**Background**

A toy maker wants a space kit for the gift trade, for children of eight and up. The buyer pushes the models together, plays with them, then keeps them on a shelf with a light. The kit holds an exploration car with a driver, a shuttle, a rocket with four boosters, a satellite and a second, standing astronaut. Each model has its own lit stand.

The maker has its own moulding lines and tool room, and does printing, label cutting, small presswork and packing. Regular suppliers cover electronics, springs, wire parts, fasteners, die castings and cartons.

**Goals**

- The models go together by hand, without glue or tools. No push exceeds 50 N.
- A model turns to any heading on its stand and lifts off with 5 to 20 N.
- Car and shuttle also roll on a table, and bear a hand pressing with 30 N on the middle of the body.
- The car has moving suspension and two posable arms. Each arm holds 3 g, an astronaut's weight, at full reach.
- The satellite's wings fold and stay where they are set.
- Each stand shows its model's name.
- The light runs on 3 V and lasts at least 5 hours on one set of cells.

**Constraints**

- 100,000 kits a year. This is a cheap product, and cost matters in every piece.
- Stand footprint at most 75 x 75 mm.
- No model longer or wider than 110 mm as displayed, and none higher than 180 mm above the table on its stand.
- Whole kit under 200 g without packaging.
- Models on their stands, and the standing astronaut, stay upright on a 10 degree slope.
- Dry indoor use.
- Toy safety rules EN 71 and EN 62115 apply. Cells can be reached only with a tool, the cover keeps its own fastener, and it stays shut under a 70 N pull.

**Design reasoning**

**What the shelf and the child ask**

The loads are small, but they pull against each other. A model must hold together at 20 N, the hardest lift-off allowed, yet a child may push with only 50 N to build it. The 30 N hand is the worst load on the wheels. Mass is tight: 200 g for four models, four stands and two figures means hollow shells with walls of about 1.2 mm.

**One post for four models**

A shaped cradle would need a different stand for each model and would stop it turning. A single post lets all four share one base, one post and one lamp, so each of those tools makes 400,000 pieces a year. The base is 65 mm square and 12 mm high. The post is a hexagon, 5.2 mm over its corners, and ends 41.5 mm above the table in a round 4 mm plug.

The rocket is 143.5 mm long. Standing on top of the post it would reach 41.5 + 143.5 = 185 mm, over the limit. So the post runs up inside the tail, with 0.15 mm to spare at its corners, and plugs into the lower stage. The rocket then ends at 161 mm. The price is that only about 6 mm of lit post shows, below the clear blue engine cluster.

The plug must turn, hold and release. It is slightly oval, 0.06 mm over a 4 mm socket one way and 0.08 mm under the other. Only its first 1 mm grips, where the socket's mouth can spring. I estimate 10 N to pull a model off.

**Light without a wire in the model**

Wiring the models would put contacts across a joint that turns and comes apart. Instead a white LED in the base shines up into the foot of a solid, frosted polycarbonate post. The post glows; the models stay unlit.

Two AAA cells per stand weigh about 23 g, or 92 g for the kit, which breaks the mass limit. One 20 mm lithium coin would be simpler, but that size can lodge in a child's throat. Two LR41 cells in series weigh 1.2 g and give 3 V. They fall to 1.8 V as they drain, below what a white LED needs, so a small converter holds 3.6 V. Through 330 ohms the LED takes (3.6 − 2.8) / 330 = 2.4 mA. The cells supply about 4 mA, for an estimated six hours.

The slide switch sits in a finger hollow underneath, its knob 0.4 mm clear of the table. The stand must be picked up to switch it.

**Shutting in the cells**

The cell door is 2.3 mm thick and lies flush. A tongue hooks one end and a screw holds the other. The screw has a plain 1.5 mm waist, 4.4 mm long, in a 1.8 mm hole in the door. Its 2.2 mm thread cannot fall back through, so it stays with the door.

**Joints that stay, joints that move**

Smooth press pins would need hundredths of a millimetre held across dozens of tools. I use pegs whose core is 0.1 mm under the socket, with small ribs 0.1 mm over it that crush to fit. Four ribs take about 11 N. The satellite's shells close on four such pegs, 44 N; the seat and the fin are each held by two eight-ribbed pegs, also 44 N.

Joints that are posed have no crush ribs. They rub on smooth faces that something springy holds together. A claw arm at full reach needs 0.003 kg x 9.81 x 51 mm = 1.5 N mm for its load, against an estimated 5 N mm of friction. A wing of three 0.3 g panels needs about 0.18 N mm at its root, against an estimated 1.5 N mm.

**The car's running gear**

The rear four wheels sit in pairs on rocking bogies, 14 degrees each way. The front two hang on swing arms with friction, 28 degrees up and 4 down from the display pose. Raising the arms about 22 degrees brings all six wheels level on a table.

If the bogies take the whole 30 N, each carries 15 N, 15.6 mm out from the hull's face. The 4.2 mm pin sees 15 x 15.6 / 7.27 = 32 MPa. ABS yields near 40 MPa, so the margin is thin. The pin stands 9 mm deep in the hull to resist being levered out.

Each swing arm clicks onto a split peg. On the hull's outer face the peg would be 2.3 mm long up to its barbs. Standing in a well it is 8.3 mm long, and for the same barb the bending strain falls about thirteen times.

Bogies, swing arms and axles are acetal, which runs dry against ABS.

**Shells that open in a mould**

The shuttle splits in its wing plane. Both blue leading edges are one plate trapped between the shells, so they need no fastening. Its wheels reach 6.2 mm below the belly and the post socket 4.9 mm, so it rolls with the socket fitted.

The rocket's nose, upper stage and tail split lengthwise, because their necks, flutes and grooves would lock in a mould opening along the axis. The halves close round flanged necks. Keys from the lower stage through the middle to the upper stage line up the boosters' sockets. The boosters peg, through their yokes, into both the lower and the upper stage, and so tie the core together.

The satellite has two body halves, with turned-looking rings, drum and dish stacked on pegs at the ends. Its panels click together on moulded bars and spring fingers.

Each astronaut's arms and hips are trapped between chest and back plates.

**Tools and materials at this volume**

At 100,000 kits a year, injection moulding is the cheapest way to make thin, coloured shells with pegs and sockets. Apart from the acetal running gear, ABS serves the opaque pieces and tinted polycarbonate the blue ones. There are 79 moulded shapes, and that tooling is the main cost risk; pieces of one colour can share tools. Names, flag and panel faces are die-cut PET film. The cell contacts are stamped phosphor bronze, nickel-plated. Cells, switches and screws are bought.

**Putting it together**

The factory builds the lamps into the bases and assembles the astronauts. The child closes the car's hull round its post socket, then adds seat, cowl, suspension, arms and wheels, and seats the driver last. The shuttle closes round its edge plate. The rocket grows both ways from its lower stage, and the boosters go on last. The satellite's body closes before the wings and end pieces go on. Changing cells means one screw.

**Check against the brief**

- Stand footprint: met, 65 mm square.
- Length and width: met; the shuttle is 95.4 mm long, the satellite 95 mm each way.
- Height: met, 161 mm.
- Mass: about 165 g estimated, to be weighed.
- Glue and tools: met; the models need neither, and the stickers are self-adhesive.
- 50 N push: 44 N estimated for the ribs. Clamped necks and snap joints add to some steps, so to be tested.
- Turning on the stand: met; the round socket has no stop.
- Lift-off, 5 to 20 N: about 10 N nominal. The rocket's socket lies in a thick floor that hardly springs, and that can't be thinned, because the boosters' pegs stand in it. Gripping 0.7 mm of the plug's length with 0.03 mm of squeeze, it could range from 2 to 21 N with moulding scatter. Tuning the plug would only shift this 19 N spread, and the brief allows 15 N. So the socket's mouth is widened, and it grips half that length, 0.35 mm, with twice the squeeze: 11.5 ± 19 / 4 N, or about 7 to 16 N, to be tested. The post's foot must also be shown to hold harder than the plug. Its twelve ribs, two on each flat, give about 12 x 11 / 4 = 33 N; six would give 16.5 N, too little for a 20 N lift-off.
- 30 N hand: to be tested, with the bogie pins the weak spot.
- Rolling and suspension: met, by the clearances and ranges above; the car's wheels reach 10 mm below its belly and its post socket 7.5 mm.
- Folding wings: met; each wing turns through 160 degrees at its root, and each outer panel 111 degrees either way.
- Claw load and wing friction: enough on estimate, to be tested. The panels' spring fingers are 6 mm long. At 4 mm they would strain by up to about 4 % as they click in, which is high for ABS: it yields at some 2 to 3 %. Half as long again, they strain by 4 / 1.5² = 1.8 %. Each stays bent by 0.1 mm and so presses on its hinge with about 3 x 2200 x 0.52 / 6³ x 0.1 = 1.6 N. That gives 2 x 0.3 x 1.6 x 0.65 = 0.6 N mm of friction, against the 0.1 N mm that the two outer panels need.
- Names: not shown yet; the 33 x 10 mm label on each base is still blank in the model. It must be printed CAR, SHUTTLE, ROCKET or SATELLITE, in white letters 4 mm high. The longest name takes about 27 mm.
- Light: 3 V met; 5 hours to be tested against the estimated six.
- Slope: even with all the weight at its mid-height, about 89 mm, the rocket tips only at 20 degrees. The other models and the astronaut are to be tested.
- Cell cover: tool access and captive screw met; the 70 N pull and the remaining toy rules to be tested.
- Dry indoor use: met; nothing is sealed, and nothing needs to be.
- Volume: suits moulding. Cost: not costed.

design.py (build123d, millimetres) builds the pieces and their assembly, and ends with product, the parts list, where each made piece names the folder of its shop programs. Part 1 of 3:

FILE: design.py
"""Space display kit: an exploration car, a shuttle, a rocket and a satellite, each on a lit stand, and two astronauts."""

import math
from bisect import bisect
from functools import cache
from itertools import accumulate

from build123d import *


# ---------------------------------------------------------------- Sizes: moulding and fits
WALL = 1.2
DRAFT = 1.0  # degrees
PEG_DRAFT = 0.6  # degrees, on pegs, and on sockets that are deeper than 3
TIGHT = 0.04  # a neck that two shells close round, or a large thin ring, is this much thicker than its bore
SLIP = 0.02  # a pin or key that must not rock is this much thinner than its socket
CLEAR = 0.1  # a peg's tapered core is this much thinner than its socket, so that within the moulds' scatter only its ribs grip
CRUSH, RIB = 0.1, 0.3  # crush ribs stand this much over their bore, and four take about 11 N to push home; half their width at the root
FIRM = 8  # ribs on a peg that holds a piece by itself
OVAL, EASE = 0.06, 0.08  # a pin that turns stiffly is smooth and oval, so much over its bore and so much under it, and springs the bore out of round
PLAY = 0.25  # a running bore is this much wider than its pin
GAP = 0.1  # between faces that pass each other
LEAD = 0.3  # lead-in chamfers
LEAN = 0.1  # by which the end faces of split round pieces fall away, for draft
LINE_W, LINE_DEEP = 0.4, 0.2  # panel lines
FILM = 0.15  # stickers
PIN_D, PIN_L = 2.0, 2.5  # shell pins
BOSS_D = 4.0

# ---------------------------------------------------------------- Sizes: stand (z from the floor)
BASE_W, BASE_H, BASE_WALL = 65, 12, 1.3
POST_SEAT, POST_L, POST_CORNERS = 11.5, 30, 5.2  # a hexagonal post
POST_TOP, POST_FLATS = POST_SEAT + POST_L, POST_CORNERS * math.cos(math.radians(30))
PLUG_D, PLUG_L, FOOT_L = 4.0, 4.5, 6  # the post's round plug and its hexagonal foot
PLUG_LAND = 1.0  # the plug grips only so far from its root, where a socket's mouth can spring
SOCKET_D, POST_BOSS_D, LIGHT_D = 6.4, 7.4, 3.4
LABEL_W, LABEL_H, LABEL_Y = 33, 10, -22
TRAY_Z, TRAY_T = 0.3, 1.2
TRAY_X, TRAY_FRONT, TRAY_BACK, TRAY_TOP = 20.5, -25.5, 11.5, 5.4
TRAY_SCREWS, SCREW_SEAT = [(s * 16, -5.5) for s in (-1, 1)], 2.3
SCREW_D, SCREW_L, PILOT_D, HEAD_ROOM = 2.2, 6.5, 1.75, 4.6  # ST2.2 pan head
STRIP, BASE_RIB = 0.2, 0.9  # contact strip; ribs under the base's top
DOOR_T, DOOR_ENDS, DOOR_HALF, DOOR_GAP = 2.3, (-11.5, 18.3), 6.5, 0.15  # it lies flush in the tray, and bears 70 N between tongue and screw
DOOR_TOP, TONGUE_L, TONGUE_HALF = TRAY_Z + DOOR_T, 1.8, 4.5
DOOR_SCREW_X, DOOR_SEAT, DOOR_BOSS_D, KEEPER_T, KEEPER_D = 14.5, 2.2, 6.6, 1.2, 1.8
DOOR_SCREW_L, WAIST_D, WAIST_L = 8, 1.5, 4.4  # the captive screw's plain waist is so long that its thread is out of the tray before it reaches the door's keeper hole
CELL_D, CELL_H, WELL_D, WELL_TOP = 7.9, 3.6, 8.3, 6.1  # IEC LR41
CELL_X, CELL_Y, CELL_Z = 6, -17.5, DOOR_TOP + STRIP
MARK_L, MARK_W, MARK_Y = 1.6, 0.4, -5.6  # the polarity signs beside the wells
BOARD_Z, BOARD_T, BOARD_X, BOARD_FRONT, BOARD_BACK = 3.3, 0.8, 12, -3.4, 9.5
BOARD_PINS, BOARD_PIN_D = [(s * 9.8, 7) for s in (-1, 1)], 1.8
TAB_Y, TAB_HOLE = -1.2, 1.6
TAB_W, TAB_H, LEAF_W, FOOT_END, LEAF_L, LEAF_ANGLE, BEND_R = 1.2, 4.5, 4, 5.3, 11, 3.2, 0.6
FOOT_Z = 7  # the contact's foot is clamped between tray and base; the same rib stops leaf and cell after 0.6
CONTACT_HOLE_D, CONTACT_HOLE_Y, TAB_ROOT = 1.5, -2.4, -1.0
BRIDGE = [(-8.5, -2, 1), (-4.5, -2, 1), (-1.8, -4.4, 1.5), (1.8, -4.4, 1.5), (4.5, -2, 1), (8.5, -2, 1), (8.5, 2, 1), (4.5, 2, 1), (1.8, 4.4, 1.5), (-1.8, 4.4, 1.5), (-4.5, 2, 1), (-8.5, 2, 1)]
BRIDGE_PEG_Y, BRIDGE_PEG_D = 2.4, 1.8
SWITCH_Y, SWITCH_L, SWITCH_W, SWITCH_H, SWITCH_TRAVEL, KNOB, KNOB_H = 6, 6.7, 2.8, 1.4, 1.5, 1.3, 1.5  # MSS-12C02 slide switch
HOLLOW_L, HOLLOW_W, HOLLOW_DEEP, HOLLOW_RIM, SWITCH_GAP = 12, 8, 1.1, 0.8, 0.3  # a finger hollow in the tray, in which the switch's knob stands free
SWITCH_LEGS, SWITCH_LEG_Y, SWITCH_TABS = (-2.25, 0.75, 2.25), 1.9, [(x, y) for x in (-3.65, 3.65) for y in (-1.1, 1.1)]

# ---------------------------------------------------------------- Sizes: astronaut (faces -x; z from the hip axis)
SOLE, LEG_IN, LEG_OUT, THIGH_R, SHIN = -11.8, 0.75, 5.8, 2.55, 2.3
LEG_Y = (LEG_IN + LEG_OUT) / 2
HEEL, HEEL_H = 3.6, 1.2  # the heel keeps him upright on a slope of 10 degrees
LEG_SOCKETS, STUD_D = (-4.4, -8.8), 3.0  # in the back of each leg
BELT_Z, WAIST_Z, CHEST_Z, SHOULDER_Z, COLLAR_Z, COLLAR_TOP = 2.8, 4, 9, 10.8, 13.7, 15.1
WAIST, SHOULDER, TORSO_HALF, TORSO_WALL, TORSO_PIN_Z = 5.8, 4.9, 2.8, 1.1, 8.1
JOINT_D, ARM_BEARING = 2.2, 1.8  # arm stems
HIP_D, HIP_HEAD_D, HIP_WALL, HIP_SLOT, CLIP_W = 2.7, 3.3, 1.5, 1.2, 2.56  # the hips' headed pegs; the leg's clip, the slot that frees its jaw, and its throat
HIP_GRIP = 0.08  # the peg keeps the jaw open by so much, against 2.6 N
NECK_D, NECK_FOOT_D = 3.0, 4.0
HELMET_Z, HELMET_R, HELMET_WALL = 21.2, 8.3, 1.1
HELMET_PIN_Y = 5.7
ARM_TOP, ELBOW, HAND_X = (0, -6.5, 0), (-3, -8.1, -5.6), -11.8  # of the left arm, from the shoulder axis
VEST_W, VEST_FRONT, PACK_BACK, PACK_Z = 4.3, -4.8, 5.2, 7.5

# ---------------------------------------------------------------- Sizes: exploration car (faces -x; z from its belly)
CAR_Z = 49
HULL_W, HULL_WALL, DECK, NOSE_X = 12, 1.3, 15.3, -19.4
DECK_BREAK, TAIL_TOP = (9.3, DECK), (24, 12.8)
HULL = [(NOSE_X, DECK, 1.5), (NOSE_X, 12.4, 1.5), (-13.3, 10.6, 3), (-8.5, 6, 3), (-7.5, 0, 2.5), (20, 0, 2.5), (23.2, 5.4, 3), (24.8, 10.5, 2), (*TAIL_TOP, 1.5), (*DECK_BREAK, 6)]
HULL_ROOM = [(-15, 14), (-15, 12.6), (-12.5, 11.7), (-7.3, 6.6, 1), (-6.4, HULL_WALL, 1), (19.3, HULL_WALL, 1), (22, 5.9, 1), (23.1, 10.2, 0.6), (15, 10.6, 0.6), (14.6, 13.1, 0.6), (9.2, 14)]
HULL_PINS = [(-5.5, 11.6), (19, 4.5)]
HUMP, HUMP_W = [(6.1, 14.5), (11.4, 14.5), (11.4, 22, 8), (8.8, 28.6, 2.2), (6.1, 28.6)], 8.5
HULL_PANEL = [(1.6, 9.8), (4.6, 13.9), (9.2, 13.9), (22.7, 11.6), (23.3, 10.2), (22, 5.8), (19.3, 1.3), (4.6, 1.3)]
SOCKET_FLANGE, SOCKET_FLANGE_T = (5.3, 4.5), 1.3  # half length and half width
CLAW_AT, CLAW_BOSS_R, CLAW_Y, CLAW_PEG_D, CLAW_GRIP = (5.9, 19.8), 5, 16, 3.6, 5.5
SWING_AT, SWING_L, SWING_DROOP, SWING_PEG_D = (-1.5, 6.4), 22.4, 37.5, 3.6
PIVOT_Y, EYE_T, EYE_R = 12.5, 3, 4.5
SWING_HUB_D, SWING_HUB_L = 6.4, 5.8  # the arm's hub turns in a well of the hull, on whose floor the split peg stands
LAND_L, LAND_ARC = 2.8, 40  # two broad lands on the hub bear in the well's straight mouth, and spring the hub out of round
SWING_SLOT, BARB, BARB_ARC, BARB_RAMP = 1.4, 0.35, 52, 20  # the two barbs: height, and degrees round the peg and of their lead-in
BARB_SINK = 0.9  # they lie in a recess of the arm's eye, clear of the bogie
BARB_Y = PIVOT_Y + EYE_T + 2 * GAP - BARB_SINK
SWING_HALF, SWING_DOWN, SWING_UP = (3.1, 2.7), 4, 28  # half the arm's depth at its two ends; degrees to its stops
SWING_SPLAY, SWING_T = [(-6, PIVOT_Y + GAP), (-17.5, 17.6)], 3.7  # where the arm's inner face bends outward and back, and its thickness
BOGIE_AT, BOGIE_REACH, BOGIE_DROP, BOGIE_IN, BOGIE_OUT = (12.4, 5.9), 11.8, 5.6, 16.6, 20.1
AXLE_D, BOGIE_PIN_D, STUB_R, STUB_Y, WHEEL_Y = 3.0, 4.2, 3.2, 21.3, 24
BOGIE_PIN_SINK, BOGIE_HEAD_D, BOGIE_FLOAT = 9, 5.4, 0.3  # how deep the pin stands in the hull, and the room under its head
WHEEL_W, RIM_R, RIM_Z, CUP_R, TREAD_R, TREAD_Z, TREAD_BLOCKS, TREAD_NOTCH, CAP_Z, CAP_PEG_D = 9, 9.1, 7.6, 8.1, 10.3, 0.6, 6, 2.2, 2.1, 2.2
CLAW_DROOP, FOREARM_DROOP, ARM_T, HUB_R, HUB_T = 19, 10, 3, 3.9, 4.2
ARM_END, CLAW_EYE, CLAW_SQUARE, FOREARM_L = -26.1, (-28.5, 6.3), 2.8, 22.4
ARM_PEG, ARM_SQUARE = (-23.9, 1.75), 2
HUB_WINDOW = (1.65, 2.85, 42)  # radii and half angle of the slots through which the barbs are moulded
SEAT_W, SEAT_FRONT, SEAT_BACK, SEAT_FLOOR, SEAT_PEG = 9, -12, 6, 17.7, (-3.8, 5)
SEAT_SIDE = [(SEAT_FRONT - 1, DECK), (SEAT_BACK + 1, DECK), (SEAT_BACK + 1, 29.2), (5, 29.2, 1), (2.1, 27, 1), (-1.3, 20.9, 1), (SEAT_FRONT - 1, 20.9)]
SEAT_WELL = [(SEAT_FRONT - 1, SEAT_FLOOR), (-0.6, SEAT_FLOOR), (-0.6, 21), (2.2, 25.4), (4.2, 26.8), (4.9, 30), (SEAT_FRONT - 1, 30)]
DASH_W, DASH_BACK, DASH_TOP, COWL_PEG = 6.9, -16.6, 28.5, (4, 23)
YOKE_X, YOKE_Z, YOKE_T, YOKE_BAR = -18, 26.7, 2.1, 1.1  # it stands upright on a step of the dashboard, ahead of the driver's toes, so that he lifts straight out
CONSOLE_AT, CONSOLE_H = (-16.2, 9.1), 7.3
DRIVER_AT, DRIVER_LEAN, DRIVER_REACH = (-3.8, 20.4), 12, -2
COWL = [(-27.3, -4, 4, 16.6, 19.6, (3, 4), 18), (-26.8, -7, 7, 15.3, 21, (3, 4), 18), (-25.5, -9.3, 9.3, 14.4, 23.6, (3, 4), 18), (-23, -10.5, 10.5, 13.6, 26.6, (3, 4), 18), (NOSE_X - GAP, -11, 11, 13, 28.8, (3, 4), 18)]
LENS_X, LENS_LOW, LENS_HIGH, LENS_PEG = -23.8, 17.2, 22.6, (3.5, 19)
COWL_ROOM = [(LENS_X + WALL, 8.7, 15.1, 25), (NOSE_X - GAP, 9.6, 14.4, 27.2)]  # x, half width, floor and roof
MAST_AT, MAST_FOOT_TOP, MAST_D, MAST_H, CAR_DISH_X, CAR_DISH_R = (20, -9.3), 20.7, 2.6, 12, -4.5, 10.5
DISH_HUB, DISH_PEG_D, MAST_PEG_D, MAST_PEG_L, MAST_SINK, FLAG_PEG_D, FLAG_SINK = 2.4, 1.6, 2.4, 4.5, 0.6, 2.6, 0.5
FLAG_AT, FLAG_TOP, FLAG_W, FLAG_H, FLAG_T = (17.3, 8), 47.7, 14.4, 11, 1.2

# ---------------------------------------------------------------- Sizes: shuttle (nose toward -x; z from the wing's middle plane)
SHUTTLE_Z, BELLY, TAIL_X, POD_X, POD_W = 52, -5.6, 38.4, 22.8, 10.4
FULL = (2.7, 3.5)
FUSELAGE = [(-48.2, -3.4, 3.4, -2.9, 3.2, (2.1, 2.3), 0), (-42, -4.8, 4.8, -4, 5, (2.1, 2.6), 0), (-38.5, -6, 6, -4.7, 6.8, (2.2, 3), 0), (-34.2, -7.1, 7.1, -5.2, 10.5, (2.4, 3.3), 0), (-30, -7.8, 7.8, -5.5, 12, (2.6, 3.5), 0),
            (-24, -8.3, 8.3, BELLY, 12.4, FULL, 0), (0, -8.3, 8.3, BELLY, 12.4, FULL, 0), (POD_X + 2.5, -8.3, 8.3, BELLY, 12.4, FULL, 0)]
NOSE_DOME = 3
BAY_LINES, NOSE_LINE = [-24.2 + 11.3 * k for k in range(5)], -44.4
BAY_SILL = (7.55, 5.7)  # a small step, where a groove would hold in the mould
POD_SIDE = [(POD_X, 0), (TAIL_X, 0), (TAIL_X, 16.4), (POD_X + 0.5, 13.6, 2)]
LEADING_EDGE = [(-2.7, 11.2), (5.8, 13), (12.2, 17.2), (17.3, 22.8), (22.4, 27.8), (27, 30.3), (30.4, 31)]
EDGE_RIBS, EDGE_W, EDGE_H, WEB_T = 13, 3.3, 2, 1.2
WING_RISE, WING_UNDER, STRAKE_X = 0.1, 1.8, -16
CHINE = [(-30.5, 0.9), (-12.9, 2.9), (-7, 2.9), (2, 1.3)]  # x and radius of the fairing that runs from the nose into each wing
CHINE_Y, CHINE_SPLAY = 6.4, 2.5
WING_PANEL = [(8, 9.4), (21.6, 9.4), (21.6, 11.4), (26.2, 11.4), (26.2, 26), (17.5, 18.2)]
WING_LIGHTS, LIGHT_X, LIGHT_L, LIGHT_W = [12.6 + 5.1 * k for k in range(4)], 29, 2.8, 2.4
SHUTTLE_PINS = (-19, 12, 34.2)
GLASS_PEGS, GLASS_PEG_D, FIN_PEGS, ENGINE_PEG, NOZZLE_PEG_D, GEAR_PEG_D = (-35.8, 1.8), 1.6, (26.8, 30.2), (4, 12), 2.4, 3
SILL_Z, GLASS_BACK = 5.8, -28.4
ROOF = [(GLASS_BACK + 3, 5.8), (-31.5, 4.8, 4), (-34.4, 2.2, 2.6)]
FIN, FIN_T = [(28, 19, 4), (37.3, 29, 3), (43, 31, 2), (45.2, 28.6, 2)], 2.6
ENGINE_T, NOZZLES = 2, [(-3.8, 2), (3.8, 2), (0, 7.8)]
GEARS, GEAR_DROP, GEAR_WHEEL_D, GEAR_WHEEL_W = [(-29.6, 0), (29.5, -5.5), (29.5, 5.5)], 3.7, 5, 2.2
GEAR_W, GEAR_PIN_D = 5, 1.8
SOCKET_RIBS = 12  # they keep the post's socket in the belly as the shuttle is pulled off

# ---------------------------------------------------------------- Sizes: rocket (z from its tail; it is split across x)
ROCKET_Z = 22
CORE_R, RING_R, RING_H, RING_SEAT_R = 6, 6.3, 4, 4.9
CORE_NECK_R, CORE_FLANGE_R, FLANGE_T, KEY_W, KEY_R = 3.7, 4.6, 1.0, 1.2, 4.4  # flanged and keyed spigots between the sections
STAGE_KEY_R, STAGE_SPIGOT_L = 3.9, 4  # a rib in the lower stage clocks the middle one, and so the boosters' two sockets
POST_ROOM_R = POST_CORNERS / 2 + 0.15
ROCKET_GRIP = 0.35  # the post's socket lies in a thick floor, which hardly springs, so it grips only the end of the plug's land
TAIL_Z, LOWER_Z, UPPER_Z, STAGE_Z, NOSE_Z, SPIKE_Z = 2.9, POST_TOP - ROCKET_Z, 34, 56.6, 94, 124
TAIL_H, STAGE_H, NOSE_H = LOWER_Z - RING_H - TAIL_Z, NOSE_Z - STAGE_Z, SPIKE_Z - NOSE_Z
STAGE_R, STAGE_FLARE, STAGE_RIBS, STAGE_PANELS = 7.3, (9, 13.5), (17.4, 24.7), (28.3, 32.6)
STAGE_LINES, STAGE_DENTS = (13.6, 15.3, 26.6, 34), (35.1, 36.5)
FAIRING = [(8.8, 5.3), (6.85, 13.8), (4.4, 24.8)]
NOSE_PINS, NOSE_PIN_D = [(6.5, 4.5), (-6.5, 4.5), (0, FAIRING[-1][1] + 0.7)], 1.5
WINDOW_LOW, WINDOW_HIGH = 7.1, 23.2
WINDOW_PEG, WINDOW_PEG_D, WINDOW_PEG_L = (-6.75, 0, 9.4), 2, 2.9
WINDOWS = [[(-1.1, 16), (1.1, 16), (0.8, 22.4), (-0.8, 22.4)], [(-1.4, 11), (1.4, 11), (1.1, 15), (-1.1, 15)],
           *([(s * y, z) for y, z in pane] for s in (-1, 1) for pane in ([(2.2, 15.8), (4.9, 14.2), (3.1, 22.2), (1.8, 22.2)], [(2.6, 9.6), (6, 9.3), (5.3, 12.6), (2.3, 14.6)]))]
BOOSTER_AT, BOOSTER_Z, BOOSTER_R, BOOSTER_H, BOOSTER_CONE, BOOSTER_BORE = (9.1, 8.8), 10.5, 4, 64, 55, 5.8
BOOSTER_LINES = [1.5 + 1.4 * k for k in range(5)] + [9.9 + 7.25 * k for k in range(6)]
YOKES, YOKE_PEG_D, BOOSTER_PAD = (22, 61.5), 2.2, 4.8
SKIRT_H, SKIRT_FIN_R, SKIRT_FIN_DROP, SKIRT_GRIP = 8.3, 7.4, 9.5, 7
TAIL_PLUG_H, CLUSTER_AT, CLUSTER_H = 2.6, 3.9, 4.6
CLUSTER_D, CLUSTER_GRIP = 7.8, 1.7

# ---------------------------------------------------------------- Sizes: satellite (dish toward -x; z from its axis)
SATELLITE_Z = 55.4
BODY_R, BODY_FRONT, BODY_BACK, SPIGOT_D = 8.5, -7.6, 27, 4.0
BODY_PINS, BODY_PIN_D = [(x, s * 5.9) for x in (-4.8, 24) for s in (-1, 1)], 1.8
BAND_R, BAND_L, FRONT_BAND_R = 8.1, 2.8, 7.4
DRUM_R, DRUM_L, DRUM_NOSE_L, COLLAR_L, FRONT_BAND_L, DISH_R, DISH_DEEP, PROBE_L = 11.2, 15, 5.2, 2.2, 5, 16, 6.4, 18
DRUM_X = BODY_FRONT - BAND_L
DRUM_NOSE_X = DRUM_X - DRUM_L
COLLAR_X = DRUM_NOSE_X - DRUM_NOSE_L
FRONT_BAND_X = COLLAR_X - COLLAR_L
DISH_X = FRONT_BAND_X - FRONT_BAND_L
TAIL_CAP_L, THRUSTER_AT, THRUSTER_ANGLES = 4.6, 4.2, (60, 180, 300)
WING_X, HATCH_HALF, HATCH_AT, HATCH_LUG = 8.4, 12.2, (6.2, 7.1), (8.8, 10.5)
HATCH_R = 10.1
HATCH_PEG, HATCH_PEG_D, HATCH_SHELF = (3.8, 0.45), 1.8, (5.6, 1.85)  # pegs and shelf under the wing, along and outward from the hinge
HATCH_EYE_D, PIP_D, PIP_L, PIP_CATCH = 3.2, 1.7, 0.85, 0.45  # each arm's pip slides down a channel in its lug and clicks into the hole
PINCH = 0.1  # by which the hatches' arms and the panels' spring fingers stay bent, and so press on their hinges
PANEL_L, PANEL_W, PANEL_T, PANEL_GAP, ROOT_Y, WING_Z = 14.6, 12.1, 2.6, 1.65, 4.6, 9.4
PANEL_PITCH = PANEL_W + 2 * PANEL_GAP
PANEL_LUG, PANEL_RIM, BAR_D, KNUCKLE_R = (3.7, 5.3), 1.1, 1.3, 1.6  # a panel's two lugs carry a bar, which clicks into the knuckle of the panel before
CRADLE = (2.6, 3.6)  # the knuckle's two outer fingers, under the bar
CLIP_HALF, CLIP_L, CLIP_LIP = 1.8, 6, 0.43  # its middle finger, a spring over the bar, whose slits run under the sticker; half the throat between the fingers' lips

# ---------------------------------------------------------------- Sizes: where things stand on the floor (x, y, turn)
SATELLITE_STAND, CAR_STAND, SHUTTLE_STAND, ROCKET_STAND = (0, 0, 33), (-85, 120, 0), (-6, 270, 29), (71, 49, 3)
WALKER_AT, WALKER_ARMS = (65, 372, 110), (8, -66)

# ---------------------------------------------------------------- Ranges of the hinges, from the pose as drawn to where pieces meet
RANGES = {"driver hips": [-3, 4], "walker left shoulder": [-152, 70], "walker right shoulder": [-78, 144], "dish mast": [-7, 29], "left claw arm": [-24, 116], "right claw arm": [-24, 220]}
for hand in ("left", "right"):
    RANGES |= {f"driver {hand} shoulder": [-3, 92], f"walker {hand} hip": [-101, 100], f"{hand} swing arm": [-SWING_DOWN, SWING_UP], f"{hand} bogie": [-14, 14],
               f"{hand} wing": [-70, 90], f"{hand} middle panel": [-111, 111], f"{hand} tip panel": [-111, 111]}

# ---------------------------------------------------------------- Features
ADD, CUT, KEEP, ASIDE = Mode.ADD, Mode.SUBTRACT, Mode.INTERSECT, Mode.PRIVATE
X, Y, Z = Vector(1, 0, 0), Vector(0, 1, 0), Vector(0, 0, 1)
level, side, front = Plane.XY.offset, Plane.XZ.offset, Plane.YZ.offset  # sketch planes: (x, y) facing up, (x, z) facing -y, (y, z) facing +x
ALONG_X = Plane(origin=(0, 0, 0), x_dir=Y, z_dir=X)


def facing(at, way):
    return Plane(origin=Vector(at), z_dir=way)


def polar(r, angle):
    return r * math.cos(math.radians(angle)), r * math.sin(math.radians(angle))


def outline(corners):
    """A face through corners (u, v), or (u, v, radius) where they are rounded."""
    spots, bends, edges = [Vector(c[0], c[1]) for c in corners], [], []
    for k, (p, c) in enumerate(zip(spots, corners)):
        a, b = (spots[k - 1] - p).normalized(), (spots[(k + 1) % len(spots)] - p).normalized()
        r, half = c[2] if len(c) > 2 else 0, math.radians(a.get_angle(b)) / 2
        bends.append((p + a * (r / math.tan(half)), p + (a + b).normalized() * (r / math.sin(half) - r), p + b * (r / math.tan(half))) if r else (p,))
    for bend, following in zip(bends, bends[1:] + bends[:1]):
        if len(bend) == 3:
            edges.append(Edge.make_three_point_arc(*bend))
        if (following[0] - bend[-1]).length > 1e-5:
            edges.append(Edge.make_line(bend[-1], following[0]))
    return upward(Face(Wire(edges)))


def upward(face):
    return face if face.normal_at().Z > 0 else -face


def rect(u0, v0, u1, v1, r=0):
    return outline([(u0, v0, r), (u1, v0, r), (u1, v1, r), (u0, v1, r)])


def disc(d, u=0, v=0):
    return Face(Wire.make_circle(d / 2, Plane((u, v, 0))))


def square(flats):
    return rect(-flats / 2, -flats / 2, flats / 2, flats / 2, 0.3)


def hexagon(flats):
    return outline([polar(flats / 2 / math.cos(math.radians(30)), 60 * k) for k in range(6)])


def sector(r0, r1, start, end, u=0, v=0):
    inner, outer = ([Vector(u, v) + Vector(polar(r, a)) for a in (start, (start + end) / 2, end)] for r in (r0, r1))
    return upward(Face(Wire([Edge.make_three_point_arc(*outer), Edge.make_line(outer[2], inner[2]), Edge.make_three_point_arc(*inner[::-1]), Edge.make_line(inner[0], outer[0])])))


def both_sides(half):
    """Corners for u > 0, and their mirror images."""
    return [*half, *((-c[0], *c[1:]) for c in reversed(half))]


def pad(plane, shapes, depth, draft=0, mode=ADD, both=False):
    """Extrudes a sketch from plane; with draft it narrows on the way."""
    with BuildSketch(plane) as sketch:
        add(shapes)
    ways = (1, -1) if both else (math.copysign(1, depth),)
    solids = [s for w in ways for f in sketch.sketch.faces() for s in extrude(f if w > 0 else -f, abs(depth), dir=plane.z_dir * w, taper=draft, mode=ASIDE).solids()]
    return place(solids[0].fuse(*solids[1:]) if solids[1:] else solids[0], mode)


def turn(profile, plane=Plane.XY, mode=ADD, arc=360, start=0):
    """Revolves corners (radius, height) about the plane's normal."""
    face = plane.location * Rot(0, 0, start) * Plane.XZ.location * outline(profile)
    return place(revolve(face, Axis(plane.origin, plane.z_dir), arc, mode=ASIDE), mode)


def place(shape, mode=ADD):
    shape = Compound(shape) if isinstance(shape, list) else shape
    if mode != ASIDE:
        add(shape, mode=mode)
    return shape


def narrowing(length, draft):
    return length * math.tan(math.radians(draft))


def rod(at, way, d, length, draft=0, mode=ADD):
    return turn([(0, 0), (d / 2, 0), (d / 2 - narrowing(length, draft), length), (0, length)], facing(at, way), mode)


def ball(at, r, mode=ADD):
    return place(Pos(at) * Solid.make_sphere(r), mode)


def ribs(at, way, d, length, draft=0, count=4, start=0, sunk=0):
    """V-ribs on what is pressed for good into a bore of d. They ramp down toward its tip, and are crushed to whatever size the bore has."""
    crest, ramp = (d + CRUSH) / 2, min(0.6, length / 3)
    stations = [(-sunk, crest + narrowing(sunk, draft)), (length - ramp, crest - narrowing(length - ramp, draft)), (length, crest - narrowing(length, draft) - CRUSH)]
    for k in range(count):
        frame = Plane(facing(at, way).location * Rot(0, 0, start + 360 * k / count))
        loft([frame.offset(z) * outline([(r - RIB, -RIB), (r, 0), (r - RIB, RIB)]) for z, r in stations], ruled=True)


def stub(at, way, d, length, draft=0, sunk=0.3):
    """A pin with a lead-in; its root is sunk into what it stands on."""
    tip, lead = d / 2 - narrowing(length - LEAD, draft), min(LEAD, d / 8)
    turn([(0, -sunk), (d / 2 + narrowing(sunk, draft), -sunk), (tip, length - LEAD), (tip - lead, length), (0, length)], facing(at, way))


def peg(at, way, d, length, draft=0, sunk=0.3, count=4, start=0):
    """A ribbed peg that is pressed into a socket of diameter d."""
    stub(at, way, d - CLEAR, length, PEG_DRAFT, sunk)
    ribs(at, way, d, length - LEAD - GAP, draft, count, start, min(sunk, 0.3))


def journal(at, way, d, length, draft=0, oval=OVAL, start=0, sunk=0.3, land=0):
    """A smooth oval peg that turns stiffly in a socket of diameter d. With a land, only so much of it grips, and the rest guides."""
    frame, rest = Plane(facing(at, way).location * Rot(0, 0, start)), -TIGHT if land else oval
    relief = [(land, oval, 0), (land + LEAD, rest, 0)] if land else []
    stations = [(z, over, narrowing(z, draft) + lead) for z, over, lead in ((-sunk, oval, 0), *relief, (length - 2 * LEAD, rest, 0), (length, rest, LEAD / 2))]
    loft([frame.offset(z) * Face(Wire([Edge.make_ellipse((d + over) / 2 - less, (d - EASE) / 2 - less)])) for z, over, less in stations], ruled=True)


def socket(at, way, d, depth, draft=0, clear=0):
    """A hole from its mouth inward, with a lead-in; it is cleared for some way in front of the mouth."""
    r, lead = d / 2, min(LEAD, d / 12)
    mouth = [(0, -clear), (r + lead, -clear)] if clear else [(0, 0)]
    turn([*mouth, (r + lead, 0), (r - narrowing(lead, draft), lead), (r - narrowing(depth, draft), depth), (0, depth)], facing(at, way), CUT)


def round_off(part, axis, end, radius):
    """Fillets the rim of the part's first (0) or last (-1) face along the axis."""
    fillet(part.faces().sort_by(axis)[end].outer_wire().edges(), radius)


def grooved(r, heights, deep=LINE_DEEP, wide=LINE_W):
    """Corners of a turned wall with a V-line at each height."""
    return [c for z in heights for c in ((r, z - wide / 2), (r - deep, z), (r, z + wide / 2))]


def mirrored(left):
    with BuildPart() as part:
        add(left.mirror(Plane.XZ))
    return part.part


def sticker(width, height, r):
    with BuildPart() as part:
        pad(level(0), rect(-width / 2, -height / 2, width / 2, height / 2, r), FILM)
    return part.part


# Sculpted bodies are lofted along x through rows (x, y0, y1, z0, z1, fullness above and below, height of the widest line).
def section(x, y0, y1, z0, z1, n, mid, slope):
    y, half, edges = (y0 + y1) / 2, (y1 - y0) / 2, []
    for high, power in zip((z1 - mid, z0 - mid), n):
        lean = min(slope * abs(high), 0.6 * half)
        turns = [k * math.pi / 400 for k in range(401)]
        rise = [abs(math.sin(t)) ** (2 / power) if 0 < k < 400 else 0 for k, t in enumerate(turns)]
        fine = [Vector(x, y + (half - lean * r) * math.copysign(abs(math.cos(t)) ** (2 / power), math.cos(t)), mid + high * r) for t, r in zip(turns, rise)]
        run = [0, *accumulate((b - a).length for a, b in zip(fine, fine[1:]))]
        spots = [(bisect(run, s := run[-1] * k / 12) - 1, s) for k in range(1, 12)]
        points = [fine[0], *(fine[i] + (fine[i + 1] - fine[i]) * ((s - run[i]) / (run[i + 1] - run[i])) for i, s in spots), fine[-1]]
        ways = [Vector(0, -lean, way * high).normalized() * (run[-1] / 12) for way in (1, -1)]
        edges.append(Edge.make_spline(points, ways, parameters=list(range(13)), scale=False))
    return edges


def domed(row, depth):
    x, y0, y1, z0, z1, n, mid = row
    return [(x + depth * (1 - math.sqrt(1 - f * f)), y0 * f, y1 * f, mid + (z0 - mid) * f, mid + (z1 - mid) * f, n, mid) for f in (0.15, 0.3, 0.45, 0.6, 0.75, 0.87, 0.95)]


def even(rows, count):
    """Rows at even steps, on curves that pass through the given ones and never overshoot them."""
    flat = [(*r[:5], *r[5], r[6]) for r in rows]
    steps = [math.hypot(b[0] - a[0], max(abs(v - u) for u, v in zip(a[1:5], b[1:5]))) for a, b in zip(flat, flat[1:])]
    rates = [[(v - u) / h for u, v in zip(a, b)] for a, b, h in zip(flat, flat[1:], steps)]
    slopes = [rates[0], *([2 * p * q / (p + q) if p * q > 0 else 0 for p, q in zip(a, b)] for a, b in zip(rates, rates[1:])), rates[-1]]
    out = []
    for i in range(count):
        s, k = i * sum(steps) / (count - 1), 0
        while k < len(steps) - 1 and s > steps[k]:
            s, k = s - steps[k], k + 1
        t, h = s / steps[k], steps[k]
        r = [(1 + 2 * t) * (1 - t) ** 2 * a + t * (1 - t) ** 2 * h * p + t * t * (3 - 2 * t) * b + t * t * (t - 1) * h * q for a, b, p, q in zip(flat[k], flat[k + 1], slopes[k], slopes[k + 1])]
        out.append((*r[:5], (r[5], r[6]), r[7]))
    return out


def sculpted(rows, count, wall=0, dome=0, half=0, draft=0):
    """The body, or the room that a wall leaves inside it. half: 1 or -1 gives only what lies above or below the widest line, and a room reaches a little past it."""
    if wall:
        slope = lambda k, i: (rows[min(k + 1, len(rows) - 1)][i] - rows[max(k - 1, 0)][i]) / (rows[min(k + 1, len(rows) - 1)][0] - rows[max(k - 1, 0)][0])
        rows = [(r[0] + wall * (k == 0), *(r[i] + wall * math.hypot(1, slope(k, i)) * (1 if i % 2 else -1) for i in range(1, 5)), r[5], r[6] - half * wall / 3) for k, r in enumerate(rows)]
    wires = []
    for row in even(domed(rows[0], dome - wall) + rows[1:] if dome else rows, count):
        upper, lower = section(*row, math.tan(math.radians(draft)))
        wires.append(Wire([upper if half > 0 else lower, Edge.make_line(upper @ 1, upper @ 0)] if half else [upper, lower]))
    return Solid.make_loft(wires)


# ---------------------------------------------------------------- Stand
def tray_plan(less):
    return rect(less - TRAY_X, TRAY_FRONT + less, TRAY_X - less, TRAY_BACK - less, 2 - less)


def make_base():
    half, roof, boss = BASE_W / 2, BASE_H - BASE_WALL, SCREW_SEAT + TRAY_T
    with BuildPart() as part:
        pad(level(0), rect(-half, -half, half, half, 2), BASE_H, 1.5)
        round_off(part, Axis.Z, -1, 0.6)
        pad(level(0), rect(BASE_WALL - half, BASE_WALL - half, half - BASE_WALL, half - BASE_WALL, 0.8), roof, 1.5, CUT)
        place(pad(level(roof), tray_plan(GAP), TRAY_TOP - roof, PEG_DRAFT, ASIDE) - pad(level(TRAY_TOP), tray_plan(WALL), roof - TRAY_TOP, PEG_DRAFT, ASIDE))  # meets the tray's rim all round
        for angle in (45, -45):  # ribs and bosses underneath
            pad(level(roof), Rot(0, 0, angle) * rect(-43.8, -BASE_RIB / 2, 43.8, BASE_RIB / 2), -2)
        rod((DOOR_SCREW_X, CELL_Y, roof), -Z, 5.6, 3, mode=CUT)
        for s in (-1, 1):  # stops over the contacts and cells
            pad(level(roof), Pos(s * CELL_X, 0) * rect(-WALL / 2, TRAY_FRONT + 0.6, WALL / 2, TAB_Y - 1), FOOT_Z + STRIP - roof, PEG_DRAFT)
        rod((0, 0, roof), -Z, POST_BOSS_D, roof - BOARD_Z - BOARD_T, PEG_DRAFT)
        for x, y in TRAY_SCREWS:
            rod((x, y, roof), -Z, 4.6, roof - boss, DRAFT)
            socket((x, y, boss), Z, PILOT_D, BASE_H - 1 - boss, PEG_DRAFT)
        rod((0, 0, POST_SEAT), Z, POST_CORNERS + 0.4, 1, mode=CUT)
        pad(level(POST_SEAT), hexagon(POST_FLATS + SLIP), -FOOT_L, PEG_DRAFT, CUT)  # the post stands on a ledge, clear of the LED
        rod((0, 0, POST_SEAT), -Z, LIGHT_D, POST_SEAT - BOARD_Z, mode=CUT)
    return part.part


def make_post():
    """Solid and see-through; its finely frosted faces glow with the lamp under its foot."""
    with BuildPart() as part:
        pad(level(0), hexagon(POST_FLATS), POST_L)
        pad(level(0), hexagon(POST_FLATS), -FOOT_L, PEG_DRAFT)
        chamfer(part.faces().sort_by(Axis.Z)[0].edges(), LEAD)
        for k in range(6):  # two ribs on each flat, which together hold about 33 N
            ribs((*polar(POST_CORNERS / 8, 60 * k), 0), -Z, POST_FLATS + SLIP, FOOT_L - 2 * LEAD, PEG_DRAFT, count=2, start=90 - 60 * k)
        journal((0, 0, POST_L), Z, PLUG_D, PLUG_L, PEG_DRAFT, land=PLUG_LAND)  # a model pulls off at about 10 N
    return part.part


def make_name_label():
    return sticker(LABEL_W, LABEL_H, 2)


def door_plan(gap):
    return rect(DOOR_ENDS[0] - gap, -DOOR_HALF - gap, DOOR_ENDS[1] + gap, DOOR_HALF + gap, 1.5 + gap)


def tongue_window():
    """The opening above the tray's floor into which the door's tongue hooks."""
    return pad(level(TRAY_Z + TRAY_T), Pos(DOOR_ENDS[0], CELL_Y) * rect(-TONGUE_L - 0.5, -TONGUE_HALF - 0.2, 0.2, TONGUE_HALF + 0.2), 3, -DRAFT, ASIDE)


def switch_plan(length, width, gap=0, r=0):
    return Pos(0, SWITCH_Y) * rect(-length / 2 - gap, -width / 2 - gap, length / 2 + gap, width / 2 + gap, r)


def make_lamp_tray():
    floor, deck, cells, keeper = TRAY_Z + TRAY_T, DOOR_TOP + TRAY_T, Pos(0, CELL_Y), DOOR_SEAT + KEEPER_T
    screw, well = (DOOR_SCREW_X, CELL_Y), WELL_D / 2 + 1.1
    with BuildPart() as part:
        pad(level(TRAY_Z), tray_plan(0), TRAY_TOP - TRAY_Z, DRAFT)
        pad(level(floor), tray_plan(WALL), TRAY_TOP - floor, -DRAFT, CUT)
        pad(level(floor), rect(DOOR_ENDS[0] - 1.4, TRAY_FRONT + 0.6, TRAY_X - 0.6, CELL_Y + DOOR_HALF + 1.4, 0.8), deck - floor)  # over the door's recess
        pad(level(deck), cells * rect(-CELL_X - well, -well, CELL_X + well, well, well - 0.2), WELL_TOP - deck)
        rod((*screw, deck), Z, DOOR_BOSS_D + 2.2, keeper + TRAY_T - deck)
        rod((*screw, deck), Z, 5.2, DOOR_SEAT + DOOR_SCREW_L - deck, DRAFT)
        rod((0, 0, floor), Z, 3.2, BOARD_Z - floor)  # takes a push on the post
        for s in (-1, 1):  # rests for the contacts' feet
            pad(level(floor), Pos(s * CELL_X, TAB_Y - FOOT_END) * rect(-0.7, 0, 0.7, 2.8), FOOT_Z - floor, PEG_DRAFT)
        for x, y in TRAY_SCREWS:
            rod((x, y, floor), Z, HEAD_ROOM + 2, SCREW_SEAT + TRAY_T - floor)
            pad(level(floor), Pos(x, y) * rect(0, -1.5, math.copysign(TRAY_X - abs(x) - 0.6, x), 1.5), SCREW_SEAT + TRAY_T - floor)
            rod((x, y, TRAY_Z), Z, HEAD_ROOM, SCREW_SEAT - TRAY_Z, mode=CUT)
            rod((x, y, TRAY_Z), Z, SCREW_D + 0.2, 4, mode=CUT)
        for x, y in BOARD_PINS:
            rod((x, y, floor), Z, 3.2, BOARD_Z - floor, DRAFT)
            peg((x, y, BOARD_Z), Z, BOARD_PIN_D, 1.6)
        pad(level(TRAY_Z), cells * door_plan(DOOR_GAP), DOOR_T, mode=CUT)
        add(tongue_window(), mode=CUT)
        pad(level(DOOR_TOP), cells * rect(-CELL_X - 2.8, -4.6, CELL_X + 2.8, 4.6, 2.5), STRIP + GAP, mode=CUT)
        rod((*screw, DOOR_TOP), Z, DOOR_BOSS_D + 0.6, keeper - DOOR_TOP, mode=CUT)
        socket((*screw, keeper), Z, SCREW_D + 0.4, WAIST_L - KEEPER_T, PEG_DRAFT)
        socket((*screw, DOOR_SEAT + WAIST_L), Z, PILOT_D, DOOR_SCREW_L, PEG_DRAFT)
        for s in (-1, 1):
            rod((s * CELL_X, CELL_Y, DOOR_TOP), Z, WELL_D, CELL_H + 1, PEG_DRAFT, CUT)
            rod((0, CELL_Y + s * BRIDGE_PEG_Y, DOOR_TOP), Z, BRIDGE_PEG_D + 0.7, WELL_TOP - WALL - DOOR_TOP, mode=CUT)
        dash = rect(-MARK_L / 2, -MARK_W / 2, MARK_L / 2, MARK_W / 2)  # the left cell shows its plus, the right one its minus
        pad(level(DOOR_TOP), [Pos(s * CELL_X, CELL_Y + MARK_Y) * Rot(0, 0, angle) * dash for s, angle in ((-1, 0), (-1, 90), (1, 0))], LINE_DEEP, mode=CUT)
        pad(level(floor), switch_plan(HOLLOW_L, HOLLOW_W, HOLLOW_RIM, 0.4), HOLLOW_DEEP, DRAFT)  # the floor rises over the finger hollow
        pad(level(TRAY_Z), switch_plan(HOLLOW_L, HOLLOW_W, r=1.5), HOLLOW_DEEP, 45, CUT)
        pad(level(TRAY_Z), switch_plan(SWITCH_L, SWITCH_W, SWITCH_GAP, 0.3), HOLLOW_DEEP + TRAY_T, mode=CUT)
    return part.part


def make_cell_door():  # hooked in by its tongue and screwed at the other end
    (x0, x1), lip = DOOR_ENDS, TRAY_Z + TRAY_T + 0.05
    with BuildPart() as part:
        pad(level(TRAY_Z), door_plan(0), DOOR_T)
        pad(side(0), outline([(x0 + 1, lip), (x0 - TONGUE_L, lip, 0.2), (x0 - TONGUE_L, DOOR_TOP), (x0 + 1, DOOR_TOP)]), TONGUE_HALF, both=True)
        rod((DOOR_SCREW_X, 0, DOOR_TOP), Z, DOOR_BOSS_D, DOOR_SEAT + KEEPER_T - DOOR_TOP)
        rod((DOOR_SCREW_X, 0, TRAY_Z), Z, HEAD_ROOM, DOOR_SEAT - TRAY_Z, mode=CUT)
        socket((DOOR_SCREW_X, 0, DOOR_SEAT), Z, KEEPER_D, KEEPER_T)
        for s in (-1, 1):
            peg((0, s * BRIDGE_PEG_Y, DOOR_TOP), Z, BRIDGE_PEG_D, 1.2, count=FIRM)
    return part.part


def make_cell_bridge():  # puts the two cells in series
    with BuildPart() as part:
        pad(level(0), outline(BRIDGE), STRIP)
        pad(level(0), [disc(BRIDGE_PEG_D, 0, s * BRIDGE_PEG_Y) for s in (-1, 1)], STRIP, mode=CUT)
    return part.part


def make_cell_contact():  # a leaf that presses on a cell with 0.75 N, a foot, and a tab that is soldered into the board
    run, drop = polar(LEAF_L, LEAF_ANGLE)
    tip, lean, end = (-FOOT_END - run, -drop), polar(STRIP, 90 + LEAF_ANGLE), STRIP - TAB_H
    with BuildPart() as part:
        pad(front(0), outline([(-STRIP / 2, end), (STRIP / 2, end), (STRIP / 2, STRIP, BEND_R + STRIP), (-FOOT_END, STRIP, BEND_R + STRIP), (tip[0] + lean[0], tip[1] + lean[1]), tip, (-FOOT_END, 0, BEND_R), (-STRIP / 2, 0, BEND_R)]), LEAF_W / 2, both=True)
        pad(level(1), outline(both_sides([(TAB_W / 2, 1), (TAB_W / 2, TAB_ROOT, 0.2), (LEAF_W / 2, TAB_ROOT), (LEAF_W / 2, tip[0] - 1)])), -TAB_H - 2, mode=KEEP)
        rod((0, CONTACT_HOLE_Y, 0), Z, CONTACT_HOLE_D, STRIP, mode=CUT)
    return part.part


def make_lamp_board():  # carries a white chip LED under the post's foot, its resistor and a step-up converter
    with BuildPart() as part:
        pad(level(0), rect(-BOARD_X, BOARD_FRONT, BOARD_X, BOARD_BACK), BOARD_T)
        holes = [disc(BOARD_PIN_D, x, y) for x, y in BOARD_PINS] + [disc(TAB_HOLE, s * CELL_X, TAB_Y) for s in (-1, 1)]
        pad(level(0), holes, BOARD_T, mode=CUT)
    return part.part


def make_cell():  # IEC LR41; the small cap is its minus
    with BuildPart() as part:
        turn([(0, 0), (CELL_D / 2, 0, 0.3), (CELL_D / 2, CELL_H - 0.4, 0.3), (2.8, CELL_H - 0.4), (2.7, CELL_H), (0, CELL_H)])
    return part.part


def make_switch():  # MSS-12C02, soldered under the board
    slot = (KNOB + SWITCH_TRAVEL) / 2
    with BuildPart() as part:
        pad(level(0), rect(-SWITCH_L / 2, -SWITCH_W / 2, SWITCH_L / 2, SWITCH_W / 2), -SWITCH_H)
        pad(level(-SWITCH_H), rect(-slot, -0.5, slot, 0.5), 0.3, mode=CUT)
        pad(level(0.25 - SWITCH_H), rect(-slot - 1.2, -1, slot + 1.2, 1), 0.7, mode=CUT)
        pad(level(0), [Pos(x, SWITCH_LEG_Y) * rect(-0.2, -0.6, 0.2, 0.5) for x in SWITCH_LEGS] + [Pos(tab) * rect(-0.4, -0.25, 0.4, 0.25) for tab in SWITCH_TABS], -0.15)
    return part.part


def make_switch_slider():
    with BuildPart() as part:
        pad(level(0.3 - SWITCH_H), rect(-1.7, -0.95, 1.7, 0.95), 0.6)
        pad(level(0.3 - SWITCH_H), rect(-KNOB / 2, -0.45, KNOB / 2, 0.45), -0.3 - KNOB_H)
    return part.part


def tapping_screw(length, waist=0):
    pointed = [(0.2, -length), (SCREW_D / 2, 1.75 - length), (SCREW_D / 2, 0)]
    waisted = [(WAIST_D / 2, -length), (SCREW_D / 2, 0.7 - length), (SCREW_D / 2, -waist), (WAIST_D / 2, -waist), (WAIST_D / 2, 0)]
    with BuildPart() as part:
        turn([(0, -length), *(waisted if waist else pointed), (2.1, 0), (2.1, 1.05), (1.4, 1.8), (0, 1.8)])
        pad(level(1.8), [rect(-1.1, -0.25, 1.1, 0.25), rect(-0.25, -1.1, 0.25, 1.1)], -1, mode=CUT)
    return part.part


def make_screw():
    return tapping_screw(SCREW_L)


def make_door_screw():  # captive: it is screwed right through the door's keeper hole, which then lies loose in its waist
    return tapping_screw(DOOR_SCREW_L, WAIST_L)


# ---------------------------------------------------------------- Astronaut
def torso_plate(way):
    """Half the torso; the arms' and the hips' flanges are trapped between the two plates."""
    shell = lambda w: outline(both_sides([(WAIST - 1.2 * w, WAIST_Z + w), (SHOULDER - w, CHEST_Z), (SHOULDER - w, COLLAR_Z - w, 1.2 - w)]))
    with BuildPart() as part:
        pad(front(0), shell(0), way * TORSO_HALF)
        round_off(part, Axis.X, -(way > 0), 0.9)
        pad(front(0), shell(TORSO_WALL), way * (TORSO_HALF - TORSO_WALL), mode=CUT)
        pad(front(0), [rect(s * (SHOULDER - ARM_BEARING), CHEST_Z, s * (SHOULDER - TORSO_WALL), COLLAR_Z - TORSO_WALL) for s in (-1, 1)], way * (TORSO_HALF - TORSO_WALL))
        rod((0, -WAIST, SHOULDER_Z), Y, JOINT_D, 2 * WAIST, mode=CUT)
        pad(front(0), rect(-2.05, WAIST_Z - 1, 2.05, WAIST_Z + 1.5), way * 1.05, mode=CUT)
        rod((0, 0, TORSO_PIN_Z), X * way, 3.9, TORSO_HALF - 0.5)
    return part.part


def make_chest():
    with BuildPart() as part:
        add(torso_plate(-1))
        peg((0, 0, TORSO_PIN_Z), X, PIN_D, 1.6, count=FIRM)
    return part.part


def make_back():
    stem, foot, shelf = (NECK_D + TIGHT) / 2, (NECK_FOOT_D + TIGHT / 2) / 2, COLLAR_TOP + HELMET_WALL + 2 * GAP
    with BuildPart() as part:
        add(torso_plate(1))
        socket((0, 0, TORSO_PIN_Z), X, PIN_D, 1.7)
        turn([(0, COLLAR_Z), (foot, COLLAR_Z), (foot, COLLAR_TOP), (stem, COLLAR_TOP), (stem, shelf), (1.95, shelf), (1.95, shelf + 1, 0.3), (0, shelf + 1)])  # neck
    return part.part


def make_vest():
    face = front(VEST_FRONT + 0.4)
    with BuildPart() as part:
        turn([(0, COLLAR_Z), (6.7, COLLAR_Z), (6.65, COLLAR_TOP, 0.6), (0, COLLAR_TOP)])
        pad(level(COLLAR_Z), rect(VEST_FRONT, -VEST_W, -TORSO_HALF - 0.03, VEST_W, 0.4), BELT_Z + 0.4 - COLLAR_Z, DRAFT)
        pad(level(COLLAR_Z), rect(TORSO_HALF + 0.03, -VEST_W, PACK_BACK, VEST_W, 0.8), PACK_Z - COLLAR_Z, DRAFT)
        pad(face, rect(-1.5, 7, 1.5, COLLAR_Z, 0.4), -2.2)  # life-support box
        pad(face, rect(-3.8, 6.8, -1, 10.4, 0.5), -1.6)
        pad(front(VEST_FRONT - 1.1), disc(1.9, -2.6, 8.6), -0.6)
        pad(front(VEST_FRONT - 1.7), disc(1, -2.6, 8.6), 0.4, mode=CUT)
        pad(face, rect(2.2, 8.8, 3.9, 11.6, 0.3), -1.5)  # pouches
        pad(face, rect(1.9, 5.9, 3.3, 7.4, 0.3), -1.2)
        pad(face, [rect(s * 2.2, 12, s * 3.5, COLLAR_Z) for s in (-1, 1)], -1)
        pad(front(VEST_FRONT - 0.6), [rect(s * 2.1, z, s * 3.6, z + 0.3) for s in (-1, 1) for z in (12.4, 13)], LINE_DEEP, mode=CUT)  # ribbed straps
        pad(face, rect(-3.7, 3.4, 3.7, 5.4, 0.3), -0.9)  # belt
        pad(front(VEST_FRONT - 0.5), [rect(y - 0.2, 3.3, y + 0.2, 4.8) for y in (-2.8, -1.9, -1, 1, 1.9, 2.8)], LINE_DEEP, mode=CUT)
        socket((0, 0, COLLAR_Z), Z, NECK_FOOT_D, 2)
    return part.part


def helmet_profile(wall):
    r, floor = HELMET_R - wall, COLLAR_TOP + 0.05 - HELMET_Z + wall
    rim = (math.sqrt(r * r - (floor + 0.15) ** 2), 0, floor + 0.15)
    return Face(Wire([Edge.make_line((0, 0, floor), rim), Edge.make_three_point_arc(rim, (r, 0, 0), (0, 0, r)), Edge.make_line((0, 0, r), (0, 0, floor))]))

def helmet_half(way):
    """From the helmet's centre; the two halves close round the neck."""
    with BuildPart() as part:
        revolve(Rot(0, 0, -90 * way) * helmet_profile(0), Axis.Z, 180)
        revolve(Rot(0, 0, -90 * way) * helmet_profile(HELMET_WALL), Axis.Z, 180, mode=CUT)
        for s in (-1, 1):
            place(rod((0, s * HELMET_PIN_Y, 0), X * way, BOSS_D, 7, -DRAFT, ASIDE) & ball((0, 0, 0), HELMET_R - 0.5, ASIDE))
        rod((0, 0, 0), -Z, NECK_D, HELMET_R, mode=CUT)
    return part.part


def make_helmet_back():
    with BuildPart() as part:
        add(helmet_half(1))
        for s in (-1, 1):
            socket((0, s * HELMET_PIN_Y, 0), X, PIN_D, PIN_L)
    return part.part


def make_visor():
    skin = lambda high: Rot(0, 0, 20) * (ball((0, 0, 0), HELMET_R + high, ASIDE) - ball((0, 0, 0), HELMET_R - 0.4, ASIDE))
    with BuildPart() as part:
        add(helmet_half(-1))
        visor = pad(front(-1), outline(both_sides([(4.2, -5.1, 4), (7.1, -1, 3), (7.1, 1.6, 2), (4.4, 4.7, 5)])), -9, DRAFT, ASIDE)
        place(skin(0.25) & visor)
        place(skin(0.4) & pad(front(-1), [disc(2.2, s * 6.7, 0.4) for s in (-1, 1)], -9, DRAFT, ASIDE))  # the visor's pivots
        place(skin(0.25) & pad(front(-1), rect(-1.1, 5.7, 1.1, 7.8, 0.8), -9, DRAFT, ASIDE))  # crown lamp
        for s in (-1, 1):
            peg((0, s * HELMET_PIN_Y, 0), X, PIN_D, PIN_L - 0.3)
    return part.part


def make_left_arm():
    """From the shoulder axis, with the forearm level. Chest and back pinch its smooth stem."""
    top, elbow, stem = Vector(ARM_TOP), Vector(ELBOW), (JOINT_D + TIGHT) / 2
    inside, outside = SHOULDER - ARM_BEARING - GAP / 2, SHOULDER + GAP / 2
    with BuildPart() as part:
        ball(top, 2.25)
        rod(top, elbow - top, 4.3, (elbow - top).length, 3.6)
        ball(elbow, 1.8)
        turn([(0, 0), (1.7, 0), (1.6, 6, 0.3), (1, 6), (1, 7.6), (0, 7.6)], facing(elbow, -X))
        pad(level(elbow.Z), disc(4, HAND_X, elbow.Y), 1.7, both=True)
        pad(level(elbow.Z), [disc(2.2, HAND_X, elbow.Y), Pos(HAND_X, elbow.Y) * rect(-3, -0.75, 0, 0.75)], 2, mode=CUT, both=True)
        pad(side(outside), rect(-4, -3, 3, 3), -2, mode=CUT)
        turn([(0, inside - 0.9), (1.6, inside - 0.9), (1.6, inside), (stem, inside), (stem, outside), (1.5, outside), (1.5, -top.Y), (0, -top.Y)], side(0))
    return part.part


def make_right_arm():
    return mirrored(make_left_arm())


def make_hips():
    stem, web, head = (HIP_D + HIP_GRIP) / 2, LEG_IN - GAP, LEG_IN + HIP_WALL + GAP
    with BuildPart() as part:
        pad(level(BELT_Z), rect(-TORSO_HALF, -WAIST, TORSO_HALF, WAIST, 0.9), WAIST_Z - BELT_Z)
        pad(side(0), outline([(-2.5, BELT_Z), (-2.5, -2.5, 2.5), (2.5, -2.5, 2.5), (2.5, BELT_Z)]), web, both=True)
        for s in (-1, 1):  # headed pegs, onto which the legs click
            turn([(0, 0), (stem, 0), (stem, head), (HIP_HEAD_D / 2, head), (HIP_HEAD_D / 2, head + 0.9, 0.3), (0, head + 0.9)], facing((0, 0, 0), Y * s))
        pad(level(WAIST_Z), rect(-1, -2, 1, 2), TORSO_WALL + 0.05)
        pad(level(WAIST_Z + TORSO_WALL + 0.05), rect(-1.6, -3, 1.6, 3), 0.9)
    return part.part


def hip_clip():
    """The bore and throat of the clip, which opens to the back."""
    return [disc(HIP_D), Rot(0, 0, -90) * outline(both_sides([(CLIP_W / 2, 0), (CLIP_W / 2, 0.8), (CLIP_W / 2 + 0.55, 3)]))]


def make_left_leg():
    middle, room = Pos(-LEG_Y, 0), HIP_HEAD_D / 2 + GAP
    with BuildPart() as part:
        pad(front(0), middle * outline(both_sides([(2.2, -8.8), (2.45, -0.5)])), SHIN, both=True)
        fillet([e for e in part.edges() if e.length > 8], 0.9)
        pad(side(LEG_IN), disc(2 * THIGH_R), LEG_OUT - LEG_IN)
        pad(level(-8.4), Pos(0, -LEG_Y) * rect(-2.55, -2.45, 2.55, 2.45, 1.1), 0.9)  # cuff
        toe, heel = (pad(front(0), middle * rect(-2.7, SOLE, 2.7, -8.5, 0.7), reach, PEG_DRAFT, ASIDE) for reach in (-5, HEEL + GAP))
        place((toe + heel) & pad(level(SOLE - 1), Pos(0, -LEG_Y) * outline([(-4.9, -2.8, 2), (HEEL, -2.8, 1), (HEEL, 2.8, 1), (-4.9, 2.8, 2)]), 5, mode=ASIDE))
        pad(front(THIGH_R), middle * rect(-3, SOLE + HEEL_H, 3, -8), HEEL, mode=CUT)
        pad(side(0), outline([(-5.1, -10.2), (-3.8, -8.8, 2), (-2.4, -8.45), (-5.1, -8)]), 7, mode=CUT)
        pad(side(LEG_IN + HIP_WALL), outline([(3, -room - 0.05), (3, 3), (-room, 3), (-room, -room, room - 0.1)]), HIP_SLOT, mode=CUT)  # takes the peg's head, and frees the clip's upper jaw
        pad(side(LEG_IN), hip_clip(), HIP_WALL, mode=CUT)
        for z in LEG_SOCKETS:
            socket((SHIN, -LEG_Y, z), -X, STUD_D, 2.8, clear=0.5)
    return part.part


def make_right_leg():
    return mirrored(make_left_leg())


# ---------------------------------------------------------------- Exploration car
def deck_at(x):
    return DECK + (x - DECK_BREAK[0]) * (TAIL_TOP[1] - DECK) / (TAIL_TOP[0] - DECK_BREAK[0])


def swing_outline(lift=0):
    """The swing arm from the side, about its pivot."""
    root, tip = SWING_HALF
    return Rot(0, 0, -lift) * outline([(0, -root), (0, root), (-SWING_L, tip), (-SWING_L, -tip)])


def barb_windows():
    """The room through which the mould's core reaches behind the barbs of the swing arm's peg."""
    arcs = [sector(SWING_PEG_D / 2 - GAP, SWING_HUB_D / 2 - 0.25, angle - BARB_ARC / 2 - 8, angle + BARB_ARC / 2 + 8, *SWING_AT) for angle in (0, 180)]
    return pad(side(BARB_Y), arcs, PIVOT_Y - SWING_HUB_L - 2 * WALL - BARB_Y, -PEG_DRAFT, ASIDE)
